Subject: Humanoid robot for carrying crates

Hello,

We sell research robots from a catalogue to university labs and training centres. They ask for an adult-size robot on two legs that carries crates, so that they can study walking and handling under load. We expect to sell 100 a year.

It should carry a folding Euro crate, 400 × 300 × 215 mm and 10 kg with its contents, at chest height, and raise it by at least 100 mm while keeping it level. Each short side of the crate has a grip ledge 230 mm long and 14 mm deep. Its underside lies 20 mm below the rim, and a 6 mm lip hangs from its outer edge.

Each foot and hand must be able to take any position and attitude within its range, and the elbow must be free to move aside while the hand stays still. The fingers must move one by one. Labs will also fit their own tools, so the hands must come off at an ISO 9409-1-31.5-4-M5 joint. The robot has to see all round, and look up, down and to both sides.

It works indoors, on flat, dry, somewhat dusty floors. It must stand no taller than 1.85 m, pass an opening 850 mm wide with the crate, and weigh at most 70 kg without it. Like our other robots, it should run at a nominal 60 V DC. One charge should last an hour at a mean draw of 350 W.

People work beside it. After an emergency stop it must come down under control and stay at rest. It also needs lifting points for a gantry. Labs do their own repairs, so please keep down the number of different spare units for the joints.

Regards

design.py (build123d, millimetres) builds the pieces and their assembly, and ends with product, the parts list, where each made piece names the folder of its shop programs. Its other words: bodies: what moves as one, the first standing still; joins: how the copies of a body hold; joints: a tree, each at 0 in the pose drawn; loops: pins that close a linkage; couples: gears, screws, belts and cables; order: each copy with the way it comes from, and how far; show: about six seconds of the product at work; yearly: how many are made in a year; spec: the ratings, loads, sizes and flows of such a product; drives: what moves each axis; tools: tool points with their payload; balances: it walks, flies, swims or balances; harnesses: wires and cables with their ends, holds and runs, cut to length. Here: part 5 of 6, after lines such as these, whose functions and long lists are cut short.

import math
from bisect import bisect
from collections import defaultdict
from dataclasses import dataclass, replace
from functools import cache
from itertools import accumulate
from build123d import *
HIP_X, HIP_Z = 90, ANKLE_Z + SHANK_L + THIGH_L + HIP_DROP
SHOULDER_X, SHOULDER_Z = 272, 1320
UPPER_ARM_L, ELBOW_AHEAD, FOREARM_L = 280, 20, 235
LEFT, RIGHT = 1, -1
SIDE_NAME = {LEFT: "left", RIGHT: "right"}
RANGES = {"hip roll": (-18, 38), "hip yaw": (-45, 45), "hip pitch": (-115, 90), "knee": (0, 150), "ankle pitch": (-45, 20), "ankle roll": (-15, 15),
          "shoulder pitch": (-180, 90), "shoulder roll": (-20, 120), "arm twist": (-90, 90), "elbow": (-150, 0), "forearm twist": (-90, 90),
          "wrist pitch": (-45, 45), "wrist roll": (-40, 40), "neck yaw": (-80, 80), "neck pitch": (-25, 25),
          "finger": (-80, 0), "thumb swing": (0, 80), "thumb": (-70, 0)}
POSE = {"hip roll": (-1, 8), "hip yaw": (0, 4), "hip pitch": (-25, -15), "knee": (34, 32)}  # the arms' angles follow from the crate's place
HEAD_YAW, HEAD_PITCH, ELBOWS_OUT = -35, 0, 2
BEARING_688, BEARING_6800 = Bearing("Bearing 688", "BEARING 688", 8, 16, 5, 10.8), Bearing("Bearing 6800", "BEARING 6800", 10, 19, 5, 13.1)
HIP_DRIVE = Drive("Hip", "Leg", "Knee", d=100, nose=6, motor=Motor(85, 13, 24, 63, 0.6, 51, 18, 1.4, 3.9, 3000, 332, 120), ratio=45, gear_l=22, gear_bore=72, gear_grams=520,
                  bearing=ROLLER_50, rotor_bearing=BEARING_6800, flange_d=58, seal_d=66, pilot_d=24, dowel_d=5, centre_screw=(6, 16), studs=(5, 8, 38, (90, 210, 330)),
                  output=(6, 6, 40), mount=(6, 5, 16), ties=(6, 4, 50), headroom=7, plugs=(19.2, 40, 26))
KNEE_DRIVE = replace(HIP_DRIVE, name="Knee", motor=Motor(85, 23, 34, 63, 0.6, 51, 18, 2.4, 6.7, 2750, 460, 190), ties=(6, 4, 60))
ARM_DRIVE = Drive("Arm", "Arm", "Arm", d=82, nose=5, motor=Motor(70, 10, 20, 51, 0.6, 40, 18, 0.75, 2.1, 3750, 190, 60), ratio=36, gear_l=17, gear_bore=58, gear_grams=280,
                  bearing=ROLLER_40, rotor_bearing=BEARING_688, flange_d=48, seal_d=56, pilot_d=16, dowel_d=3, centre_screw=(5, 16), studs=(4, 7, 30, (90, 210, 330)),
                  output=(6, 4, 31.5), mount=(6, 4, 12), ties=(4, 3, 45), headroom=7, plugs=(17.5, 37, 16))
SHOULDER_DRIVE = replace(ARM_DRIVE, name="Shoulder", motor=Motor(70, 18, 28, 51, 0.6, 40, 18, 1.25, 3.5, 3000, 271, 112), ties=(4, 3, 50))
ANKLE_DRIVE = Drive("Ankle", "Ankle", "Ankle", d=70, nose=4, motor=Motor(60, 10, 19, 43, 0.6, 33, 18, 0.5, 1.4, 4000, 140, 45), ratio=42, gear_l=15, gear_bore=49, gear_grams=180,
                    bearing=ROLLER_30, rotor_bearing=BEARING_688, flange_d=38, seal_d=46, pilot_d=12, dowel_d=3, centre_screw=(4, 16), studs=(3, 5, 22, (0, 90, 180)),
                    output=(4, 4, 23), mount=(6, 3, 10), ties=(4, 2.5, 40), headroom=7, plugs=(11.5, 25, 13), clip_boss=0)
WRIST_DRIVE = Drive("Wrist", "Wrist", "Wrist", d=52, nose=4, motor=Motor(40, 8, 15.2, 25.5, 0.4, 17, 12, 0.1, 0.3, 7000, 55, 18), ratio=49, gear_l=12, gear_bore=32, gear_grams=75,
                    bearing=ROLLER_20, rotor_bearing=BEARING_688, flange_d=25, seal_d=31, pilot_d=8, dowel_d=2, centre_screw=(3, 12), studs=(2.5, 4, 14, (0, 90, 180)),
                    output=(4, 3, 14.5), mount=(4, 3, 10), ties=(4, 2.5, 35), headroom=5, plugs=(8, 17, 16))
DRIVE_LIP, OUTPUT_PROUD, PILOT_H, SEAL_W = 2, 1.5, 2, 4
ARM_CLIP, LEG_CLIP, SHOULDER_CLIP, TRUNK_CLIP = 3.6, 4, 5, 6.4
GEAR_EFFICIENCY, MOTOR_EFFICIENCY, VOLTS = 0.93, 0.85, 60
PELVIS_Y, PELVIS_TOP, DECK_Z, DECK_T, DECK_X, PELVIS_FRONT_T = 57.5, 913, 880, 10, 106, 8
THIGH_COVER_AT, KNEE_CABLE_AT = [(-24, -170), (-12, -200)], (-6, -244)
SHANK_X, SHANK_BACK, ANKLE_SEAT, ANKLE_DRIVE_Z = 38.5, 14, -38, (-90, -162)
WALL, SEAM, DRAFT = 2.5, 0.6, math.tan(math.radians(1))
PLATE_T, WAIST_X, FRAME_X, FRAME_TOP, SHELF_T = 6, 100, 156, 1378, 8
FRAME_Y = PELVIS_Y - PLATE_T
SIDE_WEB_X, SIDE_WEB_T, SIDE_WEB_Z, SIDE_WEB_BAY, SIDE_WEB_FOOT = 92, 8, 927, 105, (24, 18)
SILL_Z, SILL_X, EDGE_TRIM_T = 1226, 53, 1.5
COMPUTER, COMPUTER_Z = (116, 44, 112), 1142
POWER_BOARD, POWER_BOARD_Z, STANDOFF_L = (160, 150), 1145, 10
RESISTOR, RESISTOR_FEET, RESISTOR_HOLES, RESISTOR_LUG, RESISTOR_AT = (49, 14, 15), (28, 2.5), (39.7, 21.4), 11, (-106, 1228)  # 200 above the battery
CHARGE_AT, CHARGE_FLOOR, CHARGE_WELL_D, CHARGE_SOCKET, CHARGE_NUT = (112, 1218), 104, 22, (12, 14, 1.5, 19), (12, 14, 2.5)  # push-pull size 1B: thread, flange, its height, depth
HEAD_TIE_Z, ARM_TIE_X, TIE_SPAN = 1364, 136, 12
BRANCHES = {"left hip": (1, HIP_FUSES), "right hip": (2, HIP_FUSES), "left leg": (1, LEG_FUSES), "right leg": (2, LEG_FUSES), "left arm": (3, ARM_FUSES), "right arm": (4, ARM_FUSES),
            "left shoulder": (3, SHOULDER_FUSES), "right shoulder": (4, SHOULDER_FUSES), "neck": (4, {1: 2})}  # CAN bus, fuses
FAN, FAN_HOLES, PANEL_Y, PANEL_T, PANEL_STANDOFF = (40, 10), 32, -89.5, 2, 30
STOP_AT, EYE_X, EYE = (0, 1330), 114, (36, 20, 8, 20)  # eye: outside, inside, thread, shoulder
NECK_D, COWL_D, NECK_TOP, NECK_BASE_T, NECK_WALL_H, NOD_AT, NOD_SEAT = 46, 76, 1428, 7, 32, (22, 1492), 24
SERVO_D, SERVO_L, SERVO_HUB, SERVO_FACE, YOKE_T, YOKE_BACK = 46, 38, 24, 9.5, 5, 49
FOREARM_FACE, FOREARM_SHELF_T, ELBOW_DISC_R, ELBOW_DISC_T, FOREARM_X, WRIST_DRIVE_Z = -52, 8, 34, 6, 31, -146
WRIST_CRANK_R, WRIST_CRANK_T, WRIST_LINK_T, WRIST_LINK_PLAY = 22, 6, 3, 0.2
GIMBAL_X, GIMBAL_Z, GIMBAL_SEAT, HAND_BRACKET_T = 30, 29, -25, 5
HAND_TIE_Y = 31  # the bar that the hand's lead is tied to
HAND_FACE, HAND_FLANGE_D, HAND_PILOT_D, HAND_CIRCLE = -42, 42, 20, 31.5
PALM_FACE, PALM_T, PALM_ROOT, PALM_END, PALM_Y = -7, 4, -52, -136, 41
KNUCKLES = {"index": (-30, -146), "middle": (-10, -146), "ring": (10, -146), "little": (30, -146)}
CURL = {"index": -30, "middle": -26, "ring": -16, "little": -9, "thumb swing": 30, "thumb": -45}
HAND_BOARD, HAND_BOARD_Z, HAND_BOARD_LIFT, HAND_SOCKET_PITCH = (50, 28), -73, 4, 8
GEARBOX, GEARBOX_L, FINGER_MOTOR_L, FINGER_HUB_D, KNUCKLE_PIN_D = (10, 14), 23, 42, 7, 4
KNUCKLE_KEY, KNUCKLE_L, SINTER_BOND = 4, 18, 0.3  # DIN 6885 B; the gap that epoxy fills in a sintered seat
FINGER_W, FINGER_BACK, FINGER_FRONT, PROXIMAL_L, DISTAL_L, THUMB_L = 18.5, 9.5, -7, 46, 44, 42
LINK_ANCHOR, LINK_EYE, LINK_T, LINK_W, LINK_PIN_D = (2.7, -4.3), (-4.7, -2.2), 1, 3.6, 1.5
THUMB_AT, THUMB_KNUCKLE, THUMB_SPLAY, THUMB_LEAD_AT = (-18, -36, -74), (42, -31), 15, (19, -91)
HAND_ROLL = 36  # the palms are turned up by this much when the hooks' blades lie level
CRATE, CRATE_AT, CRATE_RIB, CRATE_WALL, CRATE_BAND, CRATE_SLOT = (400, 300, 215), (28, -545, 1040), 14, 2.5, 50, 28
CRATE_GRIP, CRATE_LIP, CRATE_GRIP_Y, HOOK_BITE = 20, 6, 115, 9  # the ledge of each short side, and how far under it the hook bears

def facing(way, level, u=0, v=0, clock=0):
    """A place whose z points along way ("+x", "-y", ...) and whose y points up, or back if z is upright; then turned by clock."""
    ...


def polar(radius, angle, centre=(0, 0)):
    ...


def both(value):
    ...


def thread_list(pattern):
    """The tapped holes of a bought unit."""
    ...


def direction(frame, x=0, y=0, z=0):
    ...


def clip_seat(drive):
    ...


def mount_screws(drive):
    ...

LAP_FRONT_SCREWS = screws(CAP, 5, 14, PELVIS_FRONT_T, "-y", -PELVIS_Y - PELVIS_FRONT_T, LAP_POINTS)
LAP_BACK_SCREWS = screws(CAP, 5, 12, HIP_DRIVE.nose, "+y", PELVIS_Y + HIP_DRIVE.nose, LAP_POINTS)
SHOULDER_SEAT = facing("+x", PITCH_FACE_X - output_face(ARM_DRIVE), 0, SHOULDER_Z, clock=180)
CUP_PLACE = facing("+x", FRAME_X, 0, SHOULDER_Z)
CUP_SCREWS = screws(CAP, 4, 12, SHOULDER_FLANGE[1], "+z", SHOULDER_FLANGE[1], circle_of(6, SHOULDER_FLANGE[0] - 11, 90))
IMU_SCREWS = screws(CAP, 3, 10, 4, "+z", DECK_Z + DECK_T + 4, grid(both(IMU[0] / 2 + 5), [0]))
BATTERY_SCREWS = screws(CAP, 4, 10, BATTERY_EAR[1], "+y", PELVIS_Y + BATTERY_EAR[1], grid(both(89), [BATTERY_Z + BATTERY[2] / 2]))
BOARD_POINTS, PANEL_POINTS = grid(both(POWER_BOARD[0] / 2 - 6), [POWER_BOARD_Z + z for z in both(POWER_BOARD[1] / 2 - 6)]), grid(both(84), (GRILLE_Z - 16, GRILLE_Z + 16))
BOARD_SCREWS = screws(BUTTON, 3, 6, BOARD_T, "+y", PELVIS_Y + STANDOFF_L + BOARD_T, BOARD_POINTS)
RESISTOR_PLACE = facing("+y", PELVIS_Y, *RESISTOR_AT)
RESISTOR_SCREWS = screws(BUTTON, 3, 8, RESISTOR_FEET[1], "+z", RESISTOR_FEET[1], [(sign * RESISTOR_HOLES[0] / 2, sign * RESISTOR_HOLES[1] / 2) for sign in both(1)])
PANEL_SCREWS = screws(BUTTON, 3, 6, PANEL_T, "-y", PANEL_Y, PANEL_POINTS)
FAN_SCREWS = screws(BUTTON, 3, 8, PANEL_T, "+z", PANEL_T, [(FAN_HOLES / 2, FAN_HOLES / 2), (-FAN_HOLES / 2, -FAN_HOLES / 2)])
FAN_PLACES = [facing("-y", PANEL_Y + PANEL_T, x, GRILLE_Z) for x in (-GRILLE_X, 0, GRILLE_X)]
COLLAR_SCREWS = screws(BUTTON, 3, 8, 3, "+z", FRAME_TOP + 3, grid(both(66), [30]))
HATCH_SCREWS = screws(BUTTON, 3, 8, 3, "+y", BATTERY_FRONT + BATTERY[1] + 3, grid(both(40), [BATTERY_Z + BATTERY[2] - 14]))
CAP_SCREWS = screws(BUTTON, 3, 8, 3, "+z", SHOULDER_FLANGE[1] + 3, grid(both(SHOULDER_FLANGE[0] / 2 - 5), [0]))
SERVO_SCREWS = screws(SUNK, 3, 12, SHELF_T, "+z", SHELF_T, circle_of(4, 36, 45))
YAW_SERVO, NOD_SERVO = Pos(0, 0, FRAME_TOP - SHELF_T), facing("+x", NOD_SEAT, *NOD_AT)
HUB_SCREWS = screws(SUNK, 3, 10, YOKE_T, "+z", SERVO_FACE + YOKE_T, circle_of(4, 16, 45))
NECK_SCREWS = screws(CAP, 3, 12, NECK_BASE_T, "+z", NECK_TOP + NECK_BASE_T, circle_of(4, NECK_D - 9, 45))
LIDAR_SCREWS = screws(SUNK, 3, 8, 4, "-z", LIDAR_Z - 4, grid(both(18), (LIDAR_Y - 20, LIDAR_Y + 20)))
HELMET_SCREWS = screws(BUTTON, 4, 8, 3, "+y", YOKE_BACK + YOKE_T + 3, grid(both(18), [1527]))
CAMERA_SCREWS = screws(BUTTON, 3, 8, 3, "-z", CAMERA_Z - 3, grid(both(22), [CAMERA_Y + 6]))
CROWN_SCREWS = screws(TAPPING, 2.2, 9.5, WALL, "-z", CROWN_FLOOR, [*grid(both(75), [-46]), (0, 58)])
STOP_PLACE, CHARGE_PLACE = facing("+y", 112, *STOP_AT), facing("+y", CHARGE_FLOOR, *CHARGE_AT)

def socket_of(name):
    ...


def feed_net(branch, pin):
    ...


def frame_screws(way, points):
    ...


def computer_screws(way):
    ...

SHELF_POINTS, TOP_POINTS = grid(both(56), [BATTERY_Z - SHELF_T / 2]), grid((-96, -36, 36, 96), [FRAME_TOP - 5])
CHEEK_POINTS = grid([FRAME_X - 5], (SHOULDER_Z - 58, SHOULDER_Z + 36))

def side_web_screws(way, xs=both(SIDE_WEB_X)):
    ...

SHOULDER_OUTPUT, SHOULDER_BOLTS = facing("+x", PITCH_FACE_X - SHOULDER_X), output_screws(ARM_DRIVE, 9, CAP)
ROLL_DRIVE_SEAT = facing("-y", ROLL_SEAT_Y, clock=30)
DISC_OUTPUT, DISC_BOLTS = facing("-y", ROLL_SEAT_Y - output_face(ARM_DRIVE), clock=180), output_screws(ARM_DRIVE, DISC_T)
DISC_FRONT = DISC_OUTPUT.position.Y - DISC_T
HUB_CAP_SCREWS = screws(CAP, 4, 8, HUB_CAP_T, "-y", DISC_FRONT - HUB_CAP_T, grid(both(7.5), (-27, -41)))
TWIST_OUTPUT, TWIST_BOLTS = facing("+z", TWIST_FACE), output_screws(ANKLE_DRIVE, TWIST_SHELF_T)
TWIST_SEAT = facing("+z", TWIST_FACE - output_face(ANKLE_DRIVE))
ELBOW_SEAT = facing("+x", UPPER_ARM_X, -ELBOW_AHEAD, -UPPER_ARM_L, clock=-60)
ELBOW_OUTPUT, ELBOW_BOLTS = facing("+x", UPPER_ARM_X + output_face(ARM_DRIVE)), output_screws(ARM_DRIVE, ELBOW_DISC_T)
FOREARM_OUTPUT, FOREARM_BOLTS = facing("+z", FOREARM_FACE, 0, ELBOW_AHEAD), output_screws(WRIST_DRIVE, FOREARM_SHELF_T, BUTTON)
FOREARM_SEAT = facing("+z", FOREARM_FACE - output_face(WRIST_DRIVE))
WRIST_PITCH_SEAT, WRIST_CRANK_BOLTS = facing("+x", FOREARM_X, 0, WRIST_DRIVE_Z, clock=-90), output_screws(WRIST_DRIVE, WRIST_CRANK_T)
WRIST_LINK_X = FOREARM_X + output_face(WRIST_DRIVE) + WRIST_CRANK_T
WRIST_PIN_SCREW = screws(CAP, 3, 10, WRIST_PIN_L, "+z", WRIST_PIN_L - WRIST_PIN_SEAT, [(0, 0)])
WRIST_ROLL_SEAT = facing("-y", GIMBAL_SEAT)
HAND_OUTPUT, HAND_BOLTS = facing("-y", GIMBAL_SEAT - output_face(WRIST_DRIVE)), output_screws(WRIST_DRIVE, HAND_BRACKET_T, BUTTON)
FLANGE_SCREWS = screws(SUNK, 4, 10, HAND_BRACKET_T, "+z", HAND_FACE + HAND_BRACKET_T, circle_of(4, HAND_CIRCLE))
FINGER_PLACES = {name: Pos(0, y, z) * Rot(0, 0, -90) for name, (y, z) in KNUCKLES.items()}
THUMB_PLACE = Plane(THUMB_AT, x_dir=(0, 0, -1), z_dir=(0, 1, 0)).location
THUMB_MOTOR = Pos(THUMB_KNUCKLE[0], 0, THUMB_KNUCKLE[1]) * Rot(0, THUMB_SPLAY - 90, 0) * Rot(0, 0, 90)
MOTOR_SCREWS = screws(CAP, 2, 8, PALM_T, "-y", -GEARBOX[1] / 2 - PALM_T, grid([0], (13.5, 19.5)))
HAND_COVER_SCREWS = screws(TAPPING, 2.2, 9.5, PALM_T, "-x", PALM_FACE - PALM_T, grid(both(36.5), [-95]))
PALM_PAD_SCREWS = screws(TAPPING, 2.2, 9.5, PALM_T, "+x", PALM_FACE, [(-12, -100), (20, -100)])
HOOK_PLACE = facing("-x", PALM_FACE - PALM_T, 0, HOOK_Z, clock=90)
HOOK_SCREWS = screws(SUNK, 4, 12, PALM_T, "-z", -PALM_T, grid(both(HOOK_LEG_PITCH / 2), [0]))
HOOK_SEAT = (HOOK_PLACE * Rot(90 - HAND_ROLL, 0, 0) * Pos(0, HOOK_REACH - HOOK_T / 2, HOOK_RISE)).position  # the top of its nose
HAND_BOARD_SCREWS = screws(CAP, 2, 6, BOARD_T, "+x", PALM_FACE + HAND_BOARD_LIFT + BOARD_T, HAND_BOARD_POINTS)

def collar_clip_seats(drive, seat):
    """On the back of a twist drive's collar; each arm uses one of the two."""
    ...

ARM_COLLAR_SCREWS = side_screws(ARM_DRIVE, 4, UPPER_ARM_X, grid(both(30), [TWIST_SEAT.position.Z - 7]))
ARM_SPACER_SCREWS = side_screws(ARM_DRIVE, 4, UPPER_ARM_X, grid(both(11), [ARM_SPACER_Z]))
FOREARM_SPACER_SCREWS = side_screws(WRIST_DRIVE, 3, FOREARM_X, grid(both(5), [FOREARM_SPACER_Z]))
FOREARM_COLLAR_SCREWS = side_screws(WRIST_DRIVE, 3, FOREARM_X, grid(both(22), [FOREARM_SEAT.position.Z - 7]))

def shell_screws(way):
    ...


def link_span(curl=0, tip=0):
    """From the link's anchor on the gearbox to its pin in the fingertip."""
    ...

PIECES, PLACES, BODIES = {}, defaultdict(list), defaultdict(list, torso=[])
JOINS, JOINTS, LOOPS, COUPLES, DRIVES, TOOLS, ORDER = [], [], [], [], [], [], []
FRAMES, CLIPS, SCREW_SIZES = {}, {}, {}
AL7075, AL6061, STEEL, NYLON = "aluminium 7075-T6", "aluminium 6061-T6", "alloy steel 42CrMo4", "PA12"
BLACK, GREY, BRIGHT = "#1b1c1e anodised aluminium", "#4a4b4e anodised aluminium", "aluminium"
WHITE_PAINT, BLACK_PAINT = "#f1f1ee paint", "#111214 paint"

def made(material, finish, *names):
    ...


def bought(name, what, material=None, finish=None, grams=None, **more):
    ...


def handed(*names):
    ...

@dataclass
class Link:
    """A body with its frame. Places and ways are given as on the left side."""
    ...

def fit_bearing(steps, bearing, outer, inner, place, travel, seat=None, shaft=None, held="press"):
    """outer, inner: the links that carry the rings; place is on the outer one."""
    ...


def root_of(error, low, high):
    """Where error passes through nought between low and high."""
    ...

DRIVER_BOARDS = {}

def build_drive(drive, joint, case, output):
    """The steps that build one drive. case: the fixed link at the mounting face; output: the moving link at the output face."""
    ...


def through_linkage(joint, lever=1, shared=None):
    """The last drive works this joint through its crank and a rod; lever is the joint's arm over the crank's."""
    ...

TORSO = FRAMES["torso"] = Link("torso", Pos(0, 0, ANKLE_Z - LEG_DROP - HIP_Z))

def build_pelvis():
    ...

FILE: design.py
bought("Charge socket nut", "panel nut M12 x 1", "brass", "nickel", 1.2, threads=[{"male": False, "d": CHARGE_NUT[0], "pitch": 1, "from": [0, 0, 0], "to": [0, 0, CHARGE_NUT[2]]}])
bought("Motion computer", "industrial mini computer 12 V 35 W with four CAN ports", "aluminium", "dark grey paint", 560, threads=thread_list(computer_screws("+y")))
bought("Perception computer", "embedded GPU computer 12 V 30 W", "aluminium", "dark grey paint", 620, threads=thread_list(computer_screws("+y")))
bought("Inertial unit", "inertial measurement unit, 5 V 0.5 W", "aluminium", "orange paint", 55)
bought("Edge trim", "rubber edge channel for a plate of 6, 106 long", "rubber", "black rubber", 3.5)
bought("Fan", "fan 40 x 40 x 10, 12 V 1.2 W", "PBT", "black plastic", 16, threads=thread_list(FAN_SCREWS))
bought("Speaker", "speaker and microphone module 40 x 40, USB, 5 V 3 W", "ABS", "black plastic", 35, threads=thread_list(FAN_SCREWS))
STOP_BUTTON = "emergency stop button 22 mm, 40 mm head, two normally closed contacts"
bought("Stop button", STOP_BUTTON, "PA6", "#c0281e plastic", 40, threads=[{"male": True, "d": 22, "pitch": 1, "from": [0, 0, 0], "to": [0, 0, -30]}])
bought("Stop button nut", "panel nut M22 x 1", "PA6", "black plastic", 3, threads=[{"male": False, "d": 22, "pitch": 1, "from": [0, 0, 0], "to": [0, 0, 5]}])
bought("Lifting eye", "lifting eye bolt M8, long shoulder, 140 kg", "stainless steel 304", "stainless steel", 75, threads=[{"male": True, "d": 8, "pitch": 1.25, "from": [0, 0, 0], "to": [0, 0, -SHELF_T - 2]}])
bought("Lidar", "360 degree lidar 62 x 62 x 56, 9 to 27 V 6.5 W", "aluminium", BLACK_PAINT, 265, threads=thread_list(LIDAR_SCREWS))
bought("Depth camera", "stereo depth camera 90 x 25 x 22, USB 5 V 2 W", "aluminium", BLACK, 75, threads=thread_list(CAMERA_SCREWS))
for length in (STANDOFF_L, PANEL_STANDOFF):
    bought(f"Standoff {length}", f"hexagon standoff M3 x {length}, male and female", "brass", "brass", round(0.2 * length, 1),
           threads=[{"male": True, "d": 3, "pitch": 0.5, "from": [0, 0, 0], "to": [0, 0, -PLATE_T]}, {"male": False, "d": 3, "pitch": 0.5, "from": [0, 0, length], "to": [0, 0, length - 6]}])


def build_frame():
    TORSO.put(ORDER, "Inertial unit", (0, 0, 40))
    TORSO.screw(ORDER, IMU_SCREWS)
    for face, lap, turn in (("back", LAP_BACK_SCREWS, 0), ("front", LAP_FRONT_SCREWS, 180)):
        plate = TORSO.put(ORDER, f"Torso {face} plate", (0, 0, 50))
        TORSO.screw(ORDER, lap)
        TORSO.put(ORDER, "Edge trim", (0, 0, 20), (0, -30 if turn else 30, 0), place=Rot(0, 0, turn), join=(plate, "glue"))
    TORSO.put(ORDER, "Battery shelf", (220, 0, 0))
    neck = TORSO.hinge("neck yaw", "neck", (0, 0, 0), (0, 0, 1), HEAD_YAW, paired=False)
    JOINTS[-1]["at"] = TORSO.at(YAW_SERVO).point()
    top = []
    TORSO.put(top, "Torso top plate")
    fit_servo(top, "neck yaw", TORSO.at(YAW_SERVO), neck.at(YAW_SERVO))
    for x in both(EYE_X):
        TORSO.put(top, "Lifting eye", (0, 0, 15), place=Pos(x, 0, FRAME_TOP))
    TORSO.put_group(ORDER, "top plate", top, (0, 0, 60))
    for side in (LEFT, RIGHT):
        replace(TORSO, side=side).put(ORDER, "Shoulder cheek", (30, 0, 0), turned_round=True)
    for way in ("-y", "+y"):
        TORSO.screw(ORDER, frame_screws(way, SHELF_POINTS + TOP_POINTS + CHEEK_POINTS + [(-x, z) for x, z in CHEEK_POINTS]))
    for way, computer, turn in (("+y", "Motion", 0), ("-y", "Perception", 180)):  # they slide in from the side of the finished frame
        TORSO.put(ORDER, f"{computer} computer", (220, 0, 0), place=Rot(0, 0, turn))
        TORSO.screw(ORDER, computer_screws(way))
    for side in (LEFT, RIGHT):
        TORSO.put(ORDER, "Torso side web", (40 * side, 0, 0), place=Pos((side - 1) * SIDE_WEB_X, 0, 0))
    for way in ("-y", "+y"):
        TORSO.screw(ORDER, side_web_screws(way))
    TORSO.step(ORDER, [TORSO.copy(f"Standoff {STANDOFF_L}", facing("+y", PELVIS_Y, *at)) for at in BOARD_POINTS], (0, 10, 0))
    TORSO.put(ORDER, "Power board", (0, 30, 0), place=facing("+y", PELVIS_Y + STANDOFF_L, 0, POWER_BOARD_Z))
    TORSO.screw(ORDER, BOARD_SCREWS)
    resistor = TORSO.put(ORDER, "Brake resistor", (0, 30, 0), place=RESISTOR_PLACE)
    TORSO.screw(ORDER, RESISTOR_SCREWS.at(RESISTOR_PLACE))
    TORSO.put(ORDER, "Thermal switch", (0, 10, 0), place=RESISTOR_PLACE * Pos(0, 0, RESISTOR[2]), join=(resistor, "glue"))
    TORSO.step(ORDER, [TORSO.copy(f"Standoff {PANEL_STANDOFF}", facing("-y", -PELVIS_Y, *at)) for at in PANEL_POINTS], (0, -10, 0))
    panel = []
    TORSO.put(panel, "Fan panel", place=FAN_PLACES[1])
    for unit, place in zip(("Fan", "Speaker", "Fan"), FAN_PLACES):
        TORSO.put(panel, unit, (0, 20, 0), place=place)
        TORSO.screw(panel, FAN_SCREWS.at(place))
    TORSO.put_group(ORDER, "fan panel", panel, (0, -30, 0))
    TORSO.screw(ORDER, PANEL_SCREWS)
    return neck


def fit_servo(steps, joint, case, hub):
    parts = [case.copy("Servo case"), hub.copy("Servo hub")]
    case.step(steps, parts, (0, 0, -30))
    case.screw(steps, SERVO_SCREWS)
    DRIVES.append({"joint": joint, "by": parts, "rated": 3, "peak": 8, "speed": 180})


def build_head(neck):
    TORSO.put(ORDER, "Collar", (0, 0, 70))
    TORSO.screw(ORDER, COLLAR_SCREWS, 55)
    neck.put(ORDER, "Neck post", (0, 0, 60))
    neck.screw(ORDER, HUB_SCREWS.at(YAW_SERVO), 60)
    neck.put(ORDER, "Neck bracket", (0, 0, 20))
    neck.screw(ORDER, NECK_SCREWS)
    head = FRAMES["head"] = neck.hinge("neck pitch", "head", (0, *NOD_AT), (1, 0, 0), HEAD_PITCH, paired=False).at(Pos(0, *NOD_AT).inverse())
    fit_servo(ORDER, "neck pitch", neck.at(NOD_SERVO), head.at(NOD_SERVO))
    yoke, helmet = [], []
    arm = head.put(yoke, "Head yoke")
    head.put(yoke, "Lidar", (0, 0, 60))
    head.screw(yoke, LIDAR_SCREWS)
    head.put_group(ORDER, "head yoke", yoke, (90, 0, 0))
    head.screw(ORDER, HUB_SCREWS.at(NOD_SERVO))
    shell = head.put(helmet, "Helmet frame")
    head.put(helmet, "Helmet crown", (0, 0, 20))
    for seat, out in zip(CROWN_SCREWS.seats, ((40, 0, 0), (-40, 0, 0), (0, 40, 0))):  # each comes in through the nearest window
        head.screw(helmet, replace(CROWN_SCREWS, seats=(seat,)), 25, out)
    for side, name in SIDE_NAME.items():
        head.put(helmet, f"Helmet trim {name}", (40 * side, 0, 0), join=(shell, "glue"))
    head.put(helmet, "Depth camera", (0, -80, 0))
    head.screw(helmet, CAMERA_SCREWS)
    head.put_group(ORDER, "helmet", helmet, (0, 0, 120))
    head.screw(ORDER, HELMET_SCREWS, 25)
    head.put(ORDER, "Nod cap", (60, 0, 0), place=NOD_SERVO * Pos(0, 0, SERVO_FACE + YOKE_T), join=(arm, "press"))


def close_shells():
    TORSO.put(ORDER, "Battery", (0, 200, 0))
    TORSO.screw(ORDER, BATTERY_SCREWS)
    back = []
    TORSO.put(back, "Back shell")
    TORSO.put(back, "Stop button", (0, 50, 0), place=STOP_PLACE)
    TORSO.put(back, "Stop button nut", (0, -35, 0), place=STOP_PLACE * Pos(0, 0, -WALL - 5))
    TORSO.put(back, "Charge socket", (0, 40, 0), place=CHARGE_PLACE)
    TORSO.put(back, "Charge socket nut", (0, -25, 0), place=CHARGE_PLACE * Pos(0, 0, -WALL - CHARGE_NUT[2]))
    TORSO.put_group(ORDER, "back shell", back, (0, 160, 0))
    TORSO.put(ORDER, "Waist back cover", (0, 160, 0))
    TORSO.screw(ORDER, shell_screws("+y"), 80)
    TORSO.put(ORDER, "Battery hatch", (0, 40, 0))
    TORSO.screw(ORDER, HATCH_SCREWS, 25)
    for cover in ("Chest shell", "Waist front cover", "Belly cover"):
        TORSO.put(ORDER, cover, (0, -130, 0))
    TORSO.screw(ORDER, shell_screws("-y"), 60)


made(AL7075, BLACK, "Upper arm collar", "Upper arm inner plate", "Upper arm spacer", "Forearm collar", "Forearm outer plate", "Forearm inner plate", "Forearm spacer",
     "Wrist crank", "Hand bracket", *handed("Shoulder bracket", "Upper arm plate", "Elbow bracket", "Wrist gimbal", "Palm"))
made(AL7075, GREY, "Shoulder disc")
made(AL7075, BRIGHT, "Crate hook")
made("aluminium 5052-H32", GREY, "Hub cap")
made("phosphor bronze", "bronze", "Wrist link")
made(STEEL, "blackened steel", "Wrist pin")
made(NYLON, WHITE_PAINT, "Hand cover", "Proximal phalanx", "Distal phalanx", "Thumb base", "Thumb tip")
made(NYLON, BLACK_PAINT, *handed("Palm pad"))
made("stainless steel 304", "stainless steel", "Finger link")
made("rubber", "white rubber", "Finger pad")
made("FR4", "green", "Hand board")
THRUST_BEARING = "needle thrust bearing 35 x 52 x 4 with two races, 80 kN at rest"
bought("Forearm lower race", THRUST_BEARING, "bearing steel", "ground steel", 9)
bought("Forearm upper race", THRUST_BEARING, "bearing steel", "ground steel", 19)
FINGER_MOTOR = "micro worm gear motor 10 mm, 6 V 2 W, 900 to 1, self-locking, square hollow output with angle potentiometer, 0.6 N m"
bought("Finger motor", FINGER_MOTOR, "steel", "steel", 24, threads=thread_list(MOTOR_SCREWS))
bought("Finger hub", FINGER_MOTOR, "steel", "steel", 2)
bought("Knuckle pin", f"ISO2338 {KNUCKLE_PIN_D}x{KNUCKLE_L}")
bought("Knuckle key", "square key 4 x 4 x 18, square ends", "steel C45", "steel", 2.3)
bought("Dowel 1.5x10", "ISO2338 1.5x10")
bought("Dowel 1.5x6", "ISO2338 1.5x6")
bought("Palm grommet", "soft cable bush for a hole of 8 in a wall of 4", "rubber", "black rubber", 0.2)
bought("Crate", "folding Euro crate 400 x 300 x 215", "PP", "#12794a plastic", 1300, prop=True)
FINGER_MOTORS = {}


def fit_finger_motor(steps, holder, joint, body, limits, *moves):
    """holder: the link that carries the motor, at its knuckle."""
    moving = holder.hinge(joint, body, (0, 0, 0), (1, 0, 0), CURL[joint], limits)
    parts = [holder.copy("Finger motor"), moving.copy("Finger hub")]
    holder.step(steps, parts, *moves)
    DRIVES.append({"joint": JOINTS[-1]["name"], "by": parts, "rated": 0.6, "peak": 1.2, "speed": 90, "brake": True})
    FINGER_MOTORS[JOINTS[-1]["name"]] = parts[0], holder
    return moving, parts


def key_knuckle(steps, link, *driven):
    key = link.put(steps, "Knuckle key", (-25, 0, 0))
    JOINS.extend([key, name, "glue"] for name in driven)


def build_finger(steps, hand, name):
    palm, parts, curl = hand.at(FINGER_PLACES[name]), [], CURL[name]
    proximal, (motor, hub) = fit_finger_motor(parts, palm, name, f"{name} finger", RANGES["finger"])
    bend = root_of(lambda angle: link_span(curl, angle).length - link_span().length, curl + 20, curl - 20)
    span, across = link_span(curl, bend), hand.side * (GEARBOX[0] / 2 + 0.2 + LINK_T / 2)
    distal = proximal.hinge(f"{name} tip", f"{name} tip", (0, 0, -PROXIMAL_L), (1, 0, 0), bend)
    link = palm.hinge(f"{name} link", f"{name} link", (across, *LINK_ANCHOR), (1, 0, 0), math.degrees(math.atan2(span.Y, -span.Z)))
    LOOPS.append({"between": [link.body, distal.body], "at": distal.point(across, *LINK_EYE), "axis": distal.way(1, 0, 0)})
    tip = distal.put(parts, "Distal phalanx", (0, 0, -20))
    for holder, at, length, join in ((palm, LINK_ANCHOR, 6, (motor, "press")), (distal, LINK_EYE, 10, (tip, "glue"))):  # the fingers of both hands are alike
        replace(holder, side=LEFT).put(parts, f"Dowel 1.5x{length}", (12, 0, 0), place=facing("-x", GEARBOX[0] / 2 + LINK_T + 0.4, *at), join=join)
    replace(link, side=LEFT).put(parts, "Finger link", (10, 0, 0), place=facing("+x", -LINK_T / 2))
    phalanx = proximal.put(parts, "Proximal phalanx", (0, 40, 0))
    key_knuckle(parts, proximal, phalanx, hub)
    proximal.put(parts, "Knuckle pin", (-25, 0, 0), place=facing("+x", -KNUCKLE_L / 2, 0, -PROXIMAL_L), join=(phalanx, "glue"))
    proximal.put(parts, "Finger pad", (0, -5, 0), place=facing("-y", FINGER_FRONT), join=(phalanx, "glue"))
    palm.put_group(steps, proximal.body, parts, (0, 0, -50))
    palm.screw(steps, MOTOR_SCREWS)


def build_thumb(steps, hand):
    palm, parts, end = hand.at(THUMB_PLACE), [], []
    base, (_, hub) = fit_finger_motor(parts, palm, "thumb swing", "thumb base", None)
    key_knuckle(parts, base, base.put(parts, "Thumb base", (0, 0, -25), turned_round=True), hub)
    holder = base.at(THUMB_MOTOR)
    tip, (_, hub) = fit_finger_motor(end, holder, "thumb", "thumb tip", None)
    key_knuckle(end, tip, tip.put(end, "Thumb tip", (0, 0, -25)), hub)
    holder.put_group(parts, tip.body, end, (0, 0, -45))
    holder.screw(parts, MOTOR_SCREWS, 12)
    palm.put_group(steps, base.body, parts, (0, 30, 0))
    palm.screw(steps, MOTOR_SCREWS)

def build_hand(hand):
    steps = []
    palm = hand.put(steps, hand.own("Palm"))
    hand.put(steps, "Palm grommet", (10, 0, 0), place=facing("+x", PALM_FACE - PALM_T, *THUMB_LEAD_AT), join=(palm, "snap"))
    build_thumb(steps, hand)
    hand.put(steps, hand.own("Palm pad"), (-30, 0, 0))
    hand.screw(steps, PALM_PAD_SCREWS)
    hook = hand.put(steps, "Crate hook", (-30, 0, 0), place=HOOK_PLACE)
    hand.screw(steps, HOOK_SCREWS.at(HOOK_PLACE))
    for name in KNUCKLES:
        build_finger(steps, hand, name)
    hand.put(steps, "Hand board", (30, 0, 0), place=facing("+x", PALM_FACE + HAND_BOARD_LIFT, 0, HAND_BOARD_Z))
    hand.screw(steps, HAND_BOARD_SCREWS)
    hand.put(steps, "Hand cover", (40, 0, 0), turned_round=True)
    hand.screw(steps, HAND_COVER_SCREWS)
    hand.put(steps, "Hand bracket", (0, 0, 20))
    hand.screw(steps, FLANGE_SCREWS)
    TOOLS.append({"on": hook, "at": hand.point(*HOOK_SEAT), "payload_kg": 5})
    return steps


def mount_drive(steps, drive, joint, case, output, *moves):
    joint = f"{SIDE_NAME[case.side]} {joint}"
    case.put_group(steps, f"{joint} drive", build_drive(drive, joint, case, output), *(moves or [(0, 0, -90)]))
    case.screw(steps, mount_screws(drive))


def fit_forearm_plate(steps, forearm, gimbal, inner):
    """A side plate, with its bearing pressed in beforehand. Gives the bearing's inner ring."""
    parts, piece, sign = [], f"Forearm {'inner' if inner else 'outer'} plate", -1 if inner else 1
    plate = forearm.put(parts, piece, turned_round=True)
    rings = fit_bearing(parts, BEARING_688, forearm, gimbal, facing("-x" if inner else "+x", sign * FOREARM_X, 0, -FOREARM_L), -15, plate)
    forearm.put_group(steps, forearm.own(piece), parts, (20 * sign, 0, 0))
    forearm.screw(steps, FOREARM_COLLAR_SCREWS[inner])
    return rings[1]


def build_forearm(elbow):
    forearm = elbow.hinge("forearm twist", "forearm", (0, ELBOW_AHEAD, 0), (0, 0, 1))
    gimbal = forearm.hinge("wrist pitch", "gimbal", (0, 0, -FOREARM_L), (1, 0, 0))
    hand = gimbal.hinge("wrist roll", "hand", (0, 0, 0), (0, -1, 0))
    tilt = POSE["wrist pitch"][elbow.side == RIGHT]
    crank = forearm.hinge("wrist crank", "wrist crank", (0, 0, WRIST_DRIVE_Z), (1, 0, 0), tilt)
    link = crank.hinge("wrist link", "wrist link", (WRIST_LINK_X + WRIST_LINK_PLAY, WRIST_CRANK_R, 0), (1, 0, 0), -tilt)
    LOOPS.append({"between": [link.body, gimbal.body], "at": link.point(0, 0, -FOREARM_L - WRIST_DRIVE_Z), "axis": link.way(1, 0, 0)})

    steps, wrist = [], []
    collar = forearm.put(steps, "Forearm collar")
    mount_drive(steps, WRIST_DRIVE, "forearm twist", forearm.at(FOREARM_SEAT), elbow.at(FOREARM_OUTPUT))
    forearm.clip(steps, collar_clip_seats(WRIST_DRIVE, FOREARM_SEAT)[1], ("forearm twist in", ARM_CLIP, 180))
    outer = fit_forearm_plate(steps, forearm, gimbal, False)
    output = crank.at(facing("+x", WRIST_LINK_X - WRIST_CRANK_T, clock=-90))
    mount_drive(steps, WRIST_DRIVE, "wrist crank", forearm.at(WRIST_PITCH_SEAT), output)
    through_linkage(f"{SIDE_NAME[elbow.side]} wrist pitch")
    output.put(steps, "Wrist crank", (0, 0, 15))
    output.screw(steps, WRIST_CRANK_BOLTS)
    forearm.clip(steps, WRIST_PITCH_SEAT * clip_seat(WRIST_DRIVE), ("wrist crank out", ARM_CLIP, 0))
    forearm.put(steps, "Forearm spacer", (-30, 0, 0))
    forearm.screw(steps, FOREARM_SPACER_SCREWS[0])
    frame = gimbal.put(wrist, gimbal.own("Wrist gimbal"))
    mount_drive(wrist, WRIST_DRIVE, "wrist roll", gimbal.at(WRIST_ROLL_SEAT), hand.at(HAND_OUTPUT))
    gimbal.clip(wrist, WRIST_ROLL_SEAT * clip_seat(WRIST_DRIVE), ("wrist roll out", ARM_CLIP, 135), ("wrist roll in", ARM_CLIP, -60))
    gimbal.put_group(steps, gimbal.body, wrist, (-40, 0, 0))
    inner = fit_forearm_plate(steps, forearm, gimbal, True)
    forearm.screw(steps, FOREARM_SPACER_SCREWS[1])
    JOINS.extend([trunnion_ring, frame, "press"] for trunnion_ring in (outer, inner))
    link.put(steps, "Wrist link", (15, 0, 0), place=facing("+x", 0))
    for z, holder in ((0, crank), (-FOREARM_L - WRIST_DRIVE_Z, gimbal)):
        seat = replace(link, body=holder.body).at(facing("+x", -WRIST_LINK_PLAY, 0, z))
        seat.put(steps, "Wrist pin", (0, 0, 15))
        seat.screw(steps, WRIST_PIN_SCREW)
    hand.put_group(steps, hand.body, build_hand(hand), (0, -5, 0), (0, 0, -70))
    hand.at(HAND_OUTPUT).screw(steps, HAND_BOLTS)
    races = [replace(forearm, body=holder.body).copy(f"Forearm {which} race", Pos(0, 0, FOREARM_FACE - OUTPUT_PROUD)) for holder, which in ((forearm, "lower"), (elbow, "upper"))]
    forearm.step(steps, races, (0, 0, 15))
    JOINS.append([races[0], collar, "glue"])
    elbow.put(steps, elbow.own("Elbow bracket"), (0, 0, 20))
    elbow.at(FOREARM_OUTPUT).screw(steps, FOREARM_BOLTS)
    return steps


@cache
def arm_angles(side, lift=0):
    """The angles at which the hook lies level under the middle of the crate's ledge, with the crate raised by lift."""
    hand, roll = Rot(0, HAND_ROLL, 0) * Rot(-90, 0, 0), ELBOWS_OUT
    ledge = Vector(side * CRATE_AT[0] + CRATE[0] / 2 - HOOK_BITE, CRATE_AT[1], CRATE_AT[2] + CRATE[2] - CRATE_GRIP + lift)
    wrist = ledge - (hand * Pos(HOOK_SEAT)).position - Vector(TORSO.point(SHOULDER_X, 0, SHOULDER_Z))
    reach = lambda twist, bend: Rot(0, -roll, 0) * Rot(0, 0, twist) * Pos(0, -ELBOW_AHEAD, -UPPER_ARM_L) * Rot(bend, 0, 0) * Pos(0, ELBOW_AHEAD, -FOREARM_L)
    bend = root_of(lambda angle: reach(0, angle).position.length - wrist.length, -150, -10)
    twist = root_of(lambda angle: reach(angle, bend).position.X - wrist.X, -80, 80)
    hanging = reach(twist, bend).position
    pitch = math.degrees(math.atan2(wrist.Y, -wrist.Z) - math.atan2(hanging.Y, -hanging.Z))
    rest = (Rot(pitch, 0, 0) * reach(twist, bend)).inverse() * hand
    across, up = direction(rest, 0, 1, 0), direction(rest.inverse(), 0, 0, 1)
    return {"shoulder pitch": pitch, "shoulder roll": roll, "arm twist": twist, "elbow": bend, "forearm twist": math.degrees(math.atan2(-across[0], across[1])),
            "wrist pitch": math.degrees(math.asin(across[2])), "wrist roll": math.degrees(math.atan2(up[0], up[2]))}


POSE |= {joint: (angle, arm_angles(RIGHT)[joint]) for joint, angle in arm_angles(LEFT).items()}


def build_arm(side):
    body = replace(TORSO, side=side)
    shoulder = body.hinge("shoulder pitch", "shoulder", (SHOULDER_X, 0, SHOULDER_Z), (1, 0, 0))
    disc = shoulder.hinge("shoulder roll", "shoulder disc", (0, 0, 0), (0, -1, 0))
    upper = disc.hinge("arm twist", "upper arm", (0, 0, 0), (0, 0, 1))
    elbow = upper.hinge("elbow", "elbow bracket", (0, -ELBOW_AHEAD, -UPPER_ARM_L), (1, 0, 0))

    body.put(ORDER, "Shoulder cup", (20, 0, 0), place=CUP_PLACE)
    cup = [ORDER.pop()]
    mount_drive(cup, SHOULDER_DRIVE, "shoulder pitch", body.at(SHOULDER_SEAT), shoulder.at(SHOULDER_OUTPUT))
    body.put_group(ORDER, body.own("shoulder cup"), cup, (40, 0, 0))
    body.screw(ORDER, CUP_SCREWS.at(CUP_PLACE))
    body.put(ORDER, "Shoulder cap", (70, 0, 0), turned_round=True)
    body.screw(ORDER, CAP_SCREWS.at(CUP_PLACE), 60)
    shoulder.put(ORDER, shoulder.own("Shoulder bracket"), (30, 0, 0))
    shoulder.at(SHOULDER_OUTPUT).screw(ORDER, SHOULDER_BOLTS, 40)
    mount_drive(ORDER, SHOULDER_DRIVE, "shoulder roll", shoulder.at(ROLL_DRIVE_SEAT), disc.at(DISC_OUTPUT))
    shoulder.clip(ORDER, ROLL_DRIVE_SEAT * clip_seat(SHOULDER_DRIVE), ("shoulder roll out", LEG_CLIP, 190), ("shoulder roll in", SHOULDER_CLIP, 30))

    arm = []
    upper.put(arm, "Upper arm collar")
    mount_drive(arm, ANKLE_DRIVE, "arm twist", upper.at(TWIST_SEAT), disc.at(TWIST_OUTPUT))
    upper.clip(arm, collar_clip_seats(ANKLE_DRIVE, TWIST_SEAT)[0], ("arm twist in", LEG_CLIP, -90))
    upper.put(arm, upper.own("Upper arm plate"), (20, 0, 0))
    upper.screw(arm, ARM_COLLAR_SCREWS[0])
    upper.put(arm, "Upper arm spacer", (-30, 0, 0))
    upper.screw(arm, ARM_SPACER_SCREWS[0])
    mount_drive(arm, ARM_DRIVE, "elbow", upper.at(ELBOW_SEAT), elbow.at(ELBOW_OUTPUT))
    upper.clip(arm, ELBOW_SEAT * clip_seat(ARM_DRIVE), ("elbow out", ARM_CLIP, 60))
    upper.put(arm, "Upper arm inner plate", (-20, 0, 0), turned_round=True)
    upper.screw(arm, ARM_COLLAR_SCREWS[1])
    upper.screw(arm, ARM_SPACER_SCREWS[1])
    disc.put(arm, "Shoulder disc", (0, 0, 20))
    disc.at(TWIST_OUTPUT).screw(arm, TWIST_BOLTS)
    disc.put_group(ORDER, upper.body, arm, (0, -100, 0))
    disc.at(DISC_OUTPUT).screw(ORDER, DISC_BOLTS)
    disc.put(ORDER, "Hub cap", (0, -10, 0), place=facing("-y", DISC_FRONT))
    disc.screw(ORDER, HUB_CAP_SCREWS)
    elbow.put_group(ORDER, elbow.own("forearm"), build_forearm(elbow), (90, 0, 0))
    elbow.at(ELBOW_OUTPUT).screw(ORDER, ELBOW_BOLTS)


def take_crate():
    Link("crate", Pos(CRATE_AT)).put(ORDER, "Crate", (0, 0, 260))
    JOINTS.append({"name": "crate", "type": "slide", "on": "left hand", "moves": "crate", "at": list(CRATE_AT), "axis": [0, 0, 1], "range": [0, 260], "loose": True})  # it rests on both hooks, and lifts off them


build_pelvis()
build_head(build_frame())
build_arm(LEFT)
build_arm(RIGHT)
close_shells()
take_crate()


# ======== Wiring
# Rails: VBAT, 48 to 67 V, 30 A and 90 A for seconds, comes from the battery through its own button and fuse, over XT60 and AWG12, to the power board. The battery reports on CAN 4.
# A 67.2 V 4 A charger plugs into the robot's back. A diode keeps that socket dead, and the supervisor keeps the drives off while it is live.
# VDRV comes from VBAT through two 100 V MOSFET switches in series, and feeds nine branches; each supply wire has a slow fuse of its own (BRANCHES).
# At rated torque and full speed the drives take, with their losses: hip 8.6 A, knee 13.6, shoulder 7.7, arm 5.8, ankle 4.1, wrist 1.4. On a low battery the speed falls, and the current stays.
# Hip, leg and shoulder feeds bear all their drives' rated currents at once on three quarters of their fuses or less. Arm twist, elbow, wrist and hand share a feed of 8.5 A.
# The controller holds each feed to these currents without end, and to 1.5 times its fuse for a second, which gives peak torque up to 70% of the speed; and the robot to the battery's 30 A.
# The stop button has two channels, one for each switch. A stop is reported on CAN, the robot crouches, and after 2.7 s each channel's timer opens its switch; only a reset closes them again. There are no brakes.
# A chopper on the power board burns what the drives give back in the brake resistor, if the battery can't take it. It has a fuse, and a second FET that the thermal switch on the resistor opens.
# Four 12 V rails stay on in a stop: motion computer; perception computer; lidar and fans, each with its own fuse; and the stop circuit's, which doesn't leave the board.
# Each joint's motor and encoder sit on the driver board behind it, which makes its own 12 V and 3.3 V. Supply and CAN, a twisted pair, go from socket to socket:
# hip roll, hip yaw; hip pitch, knee, both ankle drives; shoulder pitch; shoulder roll, twist, elbow, forearm, both wrist drives, hand board; both neck servos.
# Each encoder keeps count of 46 rotor turns without power, and the widest range takes 27, so every joint knows its angle at power-up; it is zeroed once, by the maker.
# The hand board makes 6 V 2 A for the six finger motors of 0.33 A, and reads the potentiometer of each.
# Camera, speaker and inertial unit take 5 V from the computers' ports.
HARNESSES = []
TRUNK_WIRE, LIMB_WIRE, WRIST_WIRE, HEAD_WIRE, SIGNAL_WIRE = (f"AWG{size} PTFE flex" for size in (16, 18, 20, 26, 28))
FINGER_WIRE, DATA_PAIR = "AWG30 silicone", {"kind": "2x0.14 twisted pair PTFE robot cable", "d": 1.8}
MINI_FIT_AMPS, MICRO_FIT_AMPS, HAND_AMPS, FINGER_AMPS, CHARGE_AMPS = 13, 8.5, 0.3, 0.33, 4  # the plugs have high-current contacts
HIP_AMPS, KNEE_AMPS, YAW_AMPS, SHOULDER_AMPS, ANKLE_AMPS, WRIST_AMPS = (round(drive.motor.rated * drive.motor.rpm * math.pi / 30 / VOLTS / MOTOR_EFFICIENCY, 1)
                                                                        for drive in (HIP_DRIVE, KNEE_DRIVE, ARM_DRIVE, SHOULDER_DRIVE, ANKLE_DRIVE, WRIST_DRIVE))
FOUR_PIN, OWN_PINS, SPUR_PINS, THRU_PINS = (1, 2, 3, 4), (1, 5, 4, 8), (2, 6, 4, 8), (3, 7, 4, 8)  # supply, return and CAN pair: of a four-pin socket, and of the three feeds of an eight-pin one
SHELLS_OFF = "Battery-1"


def harness(name, ends, runs, after=None, wires=(), **contents):
    """wires: single wires, and twisted pairs among them."""
    for wire in wires:
        contents.setdefault("cables" if isinstance(wire, dict) else "wires", []).append(wire)
    HARNESSES.append({"name": name, "ends": ends, "runs": runs, **contents, **({"after": after} if after else {})})


def sleeved(*via, cover="braid"):
    return {"via": list(via), "cover": cover}


def pair(nets, size, amps, a="a", b="b", colours=("red", "black"), pins=((1, 1), (2, 2))):
    return [[net, f"{a}.{i}", f"{b}.{j}", f"{size} {colour}", amps] for net, colour, (i, j) in zip(nets, colours, pins)]


def twisted_pair(nets, pins, a, b, colours):
    return [{**DATA_PAIR, "from": a, "to": b, "cores": [[net, str(i), str(j), colour, 0.05] for net, colour, (i, j) in zip(nets, colours, pins)]}]


def bus_wires(size, amps, start=FOUR_PIN, end=FOUR_PIN, branch=None):
    """One feed and CAN; a branch of the power board has nets of its own names."""
    source, pins = f"{feed_net(branch, 1)}>" if branch else {SPUR_PINS: "SPUR>", THRU_PINS: "THRU>"}.get(start, ""), list(zip(start, end))
    return pair((source + "VBUS", "GND"), size, round(amps, 1), pins=pins[:2]) + can_wires(branch, pins[2:])


def can_wires(branch, pins, a="a", b="b"):
    return twisted_pair([f"CAN{line}{BRANCHES[branch][0]}>CAN{line}" if branch else f"CAN{line}" for line in "HL"], pins, a, b, ("yellow", "green"))


def trunk_wires(feeds, branch=None, a="a", b="b", size=TRUNK_WIRE):
    """Between eight-pin sockets. feeds: amps by pin; pin 3 passes through to the smaller drives, and each return lies opposite its supply."""
    nets = {pin: (f"{feed_net(branch, pin)}>" if branch else "") + ("THRU" if pin == 3 else "VBUS") for pin in feeds}
    return [wire for pin, amps in feeds.items() for wire in pair((nets[pin], "GND"), LIMB_WIRE if pin == 3 else size, round(amps, 1), a, b, pins=((pin, pin), (pin + 4, pin + 4)))] + can_wires(branch, ((4, 4), (8, 8)), a, b)


def power_socket(name, **more):
    return {"board": "Power board-1", "ref": socket_of(name), "keyed": "label", **more}


def drive_socket(side, joint, which):
    board = DRIVER_BOARDS[f"{SIDE_NAME[side]} {joint}"]
    return {"board": board, "ref": "J1" if which * side > 0 else "J2", "keyed": "label", **({} if "Wrist" in board else {"amps": MINI_FIT_AMPS if "Leg" in board else MICRO_FIT_AMPS})}


def unit_socket(link, copy, plug, at, out, row=(1, 0, 0)):
    return {"on": copy, "by": plug, "at": link.point(*at), "out": link.way(*out), "row": link.way(*row)}


def computer_socket(which, plug, x, way=1):
    """On the computer's top, or with way -1 on its underside."""
    y = (FRAME_Y - COMPUTER[1] / 2) * (1 if which == "Motion" else -1)
    return unit_socket(TORSO, f"{which} computer-1", plug, (x, y, COMPUTER_Z + way * COMPUTER[2] / 2), (0, 0, way))


def copies_on(link, piece):
    return [name for name in BODIES[link.body] if name.startswith(piece)]


def tie(link, piece, at, along):
    return {"tie": copies_on(link, piece)[0], "at": link.point(*at), "along": link.way(*along)}


def sill(link, x, front=False):
    """An adhesive clip on the edge trim of a torso plate's window"""
    y = (FRAME_Y + PLATE_T / 2) * (-1 if front else 1)
    return {"by": "tape", "on": f"Edge trim-{1 + front}", "at": link.point(x, y, SILL_Z + EDGE_TRIM_T + 2), "along": link.way(0, -1, 0)}


def clips_on(side, *via):
    return {name: CLIPS[f"{name} {SIDE_NAME[side]}"] for name in via if f"{name} {SIDE_NAME[side]}" in CLIPS}


def jumper(side, start, end, wires, *via, after=None, **holds):
    """From one drive to the next; start and end are (joint, socket). It is held on both sides of each joint that it crosses."""
    harness(f"{SIDE_NAME[side]} {end[0]} lead", {"a": drive_socket(side, *start), "b": drive_socket(side, *end)}, [sleeved("a", *via, "b")], after, holds=holds | clips_on(side, *via), wires=wires)


def wire_leg(side):
    name, body = SIDE_NAME[side], replace(TORSO, side=side)
    cradle, yoke, thigh, shank = (FRAMES[f"{name} {link}"] for link in ("hip cradle", "hip yoke", "thigh", "shank"))
    shared, ankles, (x, z) = (HIP_AMPS + KNEE_AMPS) / 2, 2 * ANKLE_AMPS, polar(HIP_DRIVE.d / 2 + 3, 45, (HIP_X, HIP_Z))
    rear = {"by": "tape", "on": copies_on(body, "Hip motor housing")[side == RIGHT], "at": body.point(x, 118, z), "along": body.way(0, 1, 0)}  # an adhesive clip
    harness(f"{name} waist harness",
            {"hip": power_socket(f"{name} hip", amps=MINI_FIT_AMPS), "leg": power_socket(f"{name} leg", amps=MINI_FIT_AMPS), "roll": drive_socket(side, "hip roll", 1), "pitch": drive_socket(side, "hip pitch", 1)},
            [sleeved("hip", 120, body.point(72, 104, 1080), body.point(100, 72, 1056), "upper"), sleeved("leg", 150, body.point(80, 104, 1118), body.point(110, 70, 1090), "upper"),
             sleeved("upper", 70, "lower"), sleeved("lower", 185, body.point(116, 24, 922), body.point(136, 22, 912), body.point(144, 50, 888), body.point(132, 88, 862), "rear",
                                                    80, body.point(126, 145, 868), body.point(112, 146, 896), "roll"),
             sleeved("lower", 380, body.point(130, 10, 908), body.point(186, 0, 850), body.point(190, -20, 770), yoke.point(76, -42, -112), yoke.point(60, -26, -128), "hip pitch in",
                     100, yoke.point(62, 18, -84), yoke.point(58, 36, -62), "pitch")], SHELLS_OFF,
            holds={"upper": tie(body, "Torso back plate", (106, 52, 1022), (0, 0, -1)), "lower": tie(body, "Torso back plate", (103, 46, 956), (0, 0, -1)), "rear": rear, **clips_on(side, "hip pitch in")},
            wires=trunk_wires({1: HIP_AMPS, 3: YAW_AMPS}, f"{name} hip", "hip", "roll") + trunk_wires({1: shared, 2: shared, 3: ankles}, f"{name} leg", "leg", "pitch"))
    jumper(side, ("hip roll", -1), ("hip yaw", -1), bus_wires(LIMB_WIRE, YAW_AMPS, THRU_PINS, OWN_PINS), 110, body.point(74, 146, 886), body.point(64, 154, 866), body.point(68, 151, 836), "hip roll out",
           190, body.point(135, 154, 831), body.point(158, 120, 830), body.point(152, 70, 825), "hip yaw in", 70, cradle.point(58, 10, 0), cradle.point(64, -4, 12))
    jumper(side, ("hip pitch", -1), ("knee crank", 1), trunk_wires({1: KNEE_AMPS / 2, 2: KNEE_AMPS / 2, 3: ankles}), 100, yoke.point(58, 51, -74), yoke.point(63, 32, -98), "hip pitch out",
           155, yoke.point(72, -10, -148), thigh.point(102, -18, -55), thigh.point(96, -12, -86), "knee in", 95, thigh.point(94, 35, -110), thigh.point(98, 60, -104), thigh.point(88, 74, -102))
    jumper(side, ("knee crank", -1), ("inner ankle crank", 1), bus_wires(LIMB_WIRE, ankles, THRU_PINS), 125, thigh.point(76, 72, -135), thigh.point(64, 56, -162), thigh.point(54, 22, -176), "knee out",
           175, thigh.point(58, 4, -220), thigh.point(56, -5, -240), thigh.point(42, *KNEE_CABLE_AT), thigh.point(14, 8, -250), shank.point(6, 33, -5), "ankle in", 16)
    lower, upper = ({"by": "tape", "on": cover, "at": shank.point(-21, 28.5, z), "along": shank.way(0, 0, -1)}
                    for cover, z in zip(copies_on(shank, "Ankle drive cover"), ANKLE_DRIVE_Z[::-1]))  # adhesive clips
    jumper(side, ("inner ankle crank", -1), ("outer ankle crank", 1), bus_wires(LIMB_WIRE, ANKLE_AMPS), 76, shank.point(-15, 27, -30), "upper", 72, "lower", 76, shank.point(-15, 27, -222), upper=upper, lower=lower)


def wire_arm(side):
    name, body = SIDE_NAME[side], replace(TORSO, side=side)
    shoulder, upper, elbow, forearm, gimbal, hand = (FRAMES[f"{name} {link}"] for link in ("shoulder", "upper arm", "elbow bracket", "forearm", "gimbal", "hand"))
    board = copies_on(hand, "Hand board")[0]
    harness(f"{name} shoulder lead", {"a": power_socket(f"{name} shoulder", amps=MICRO_FIT_AMPS), "b": drive_socket(side, "shoulder pitch", -1)},
            [sleeved("a", 80, body.point(54, 98, 1222), "s", 140, body.point(70, 26, 1232), body.point(108, 14, 1238), "b")], SHELLS_OFF, holds={"s": sill(body, 49)},
            wires=bus_wires(LIMB_WIRE, SHOULDER_AMPS, end=OWN_PINS, branch=f"{name} shoulder"))
    harness(f"{name} arm lead", {"a": power_socket(f"{name} arm", amps=MINI_FIT_AMPS), "b": drive_socket(side, "shoulder roll", 1)},
            [sleeved("a", 215, body.point(67, 110, 1190), body.point(68, 104, 1250), body.point(84, 84, 1298), body.point(112, 68, 1318), "t",
                     240, body.point(174, 76, SHOULDER_Z), body.point(205, 104, SHOULDER_Z - 10), shoulder.point(-46, 84, 14), "shoulder roll in",
                     115, shoulder.point(18, 52, 22), shoulder.point(8, 48, 54), shoulder.point(-14, 42, 62), "b")], SHELLS_OFF,
            holds={"t": tie(body, "Torso back plate", (ARM_TIE_X, 61, SHOULDER_Z), (1, 0, 0)), **clips_on(side, "shoulder roll in")},
            wires=trunk_wires({1: SHOULDER_AMPS, 3: MICRO_FIT_AMPS}, f"{name} arm", size=LIMB_WIRE))
    jumper(side, ("shoulder roll", -1), ("arm twist", 1), bus_wires(LIMB_WIRE, MICRO_FIT_AMPS, THRU_PINS), 110, shoulder.point(-40, 42, 45), shoulder.point(-42, 47, 26), shoulder.point(-24, 48, 0), "shoulder roll out",
           132, shoulder.point(26, 58, -20), upper.point(16, 54, -44), "arm twist in", 70, upper.point(8, 50, -96), upper.point(6, 55, -114))
    jumper(side, ("arm twist", -1), ("elbow", -1), bus_wires(LIMB_WIRE, MICRO_FIT_AMPS, end=OWN_PINS), 85, upper.point(-10, 52, -138), "t", 90, upper.point(-28, 34, -232), t=tie(upper, "Upper arm inner plate", (-34.5, 19, -172), (0, 0, -1)))
    jumper(side, ("elbow", 1), ("forearm twist", 1), bus_wires(WRIST_WIRE, 3 * WRIST_AMPS + HAND_AMPS, SPUR_PINS), 90, upper.point(-32, 36, -254), upper.point(-42, 24, -254), upper.point(-39, 2, -266), "elbow out",
           195, upper.point(-50, -22, -302), elbow.point(-84, 10, -40), elbow.point(-96, -10, -66), elbow.point(-68, -4, -78), "forearm twist in", 62, forearm.point(2, 40, -80), forearm.point(5, 42, -98))
    jumper(side, ("forearm twist", -1), ("wrist crank", 1), bus_wires(WRIST_WIRE, 2 * WRIST_AMPS + HAND_AMPS), 70, forearm.point(-10, 44, -130))
    jumper(side, ("wrist crank", -1), ("wrist roll", -1), bus_wires(WRIST_WIRE, WRIST_AMPS + HAND_AMPS), 70, forearm.point(-21, 36, -134), forearm.point(-25, 27, -122), forearm.point(-27, 14, -128), "wrist crank out",
           144, forearm.point(-26, 16, -177), forearm.point(-31, 36, -208), gimbal.point(-31, 43, -4), gimbal.point(-17, 39, -7), "wrist roll in", 52, gimbal.point(-5, 40, 22), gimbal.point(-4, 34, 36))
    harness(f"{name} hand lead", {"a": drive_socket(side, "wrist roll", 1), "b": {"board": board, "ref": "J1"}},
            [sleeved("a", 70, gimbal.point(7, 32, 36), gimbal.point(14, 38, 24), gimbal.point(17, 36, 6), "wrist roll out", 72, gimbal.point(-10, 42, -20), hand.point(-18, 40, -34), "t",
                     85, hand.point(22, 34, -42), hand.point(34, 16, -58), "b")],
            holds={"t": tie(hand, "Hand bracket", (0, HAND_TIE_Y + 2, HAND_FACE + HAND_BRACKET_T / 2), (1, 0, 0)), **clips_on(side, "wrist roll out")}, wires=bus_wires(WRIST_WIRE, HAND_AMPS))
    for k, (joint, length) in enumerate(zip(("thumb", *KNUCKLES, "thumb swing"), (90, 40, 32, 32, 40, 60))):
        (motor, holder), y = FINGER_MOTORS[f"{name} {joint}"], (k - 2.5) * HAND_SOCKET_PITCH
        channel = k if side == LEFT else 5 - k
        way = {"thumb": [(-14, -46, -50), (-4, -32, -63), (8, -27, -74)], "thumb swing": [(-18, 17, -80), (-9, *THUMB_LEAD_AT), (10, y, -91)]}.get(joint, [(12, y, -90)])
        harness(f"{name} {joint} lead", {"a": {"board": board, "ref": f"J{channel + 2}", "keyed": "label"}, "b": {**unit_socket(holder, motor, "lead", (0, 0, FINGER_MOTOR_L), (0, 0, 1)), "pitch": 1}},
                [sleeved("b", length, *[hand.point(*at) for at in way], "a", cover="twisted")], board,
                wires=pair((f"OUT{channel}A", f"OUT{channel}B"), FINGER_WIRE, FINGER_AMPS, colours=("red", "grey")) + pair((f"ANGLE{channel}", "GND"), FINGER_WIRE, 0.01, colours=("white", "black"), pins=((3, 3), (4, 4))))
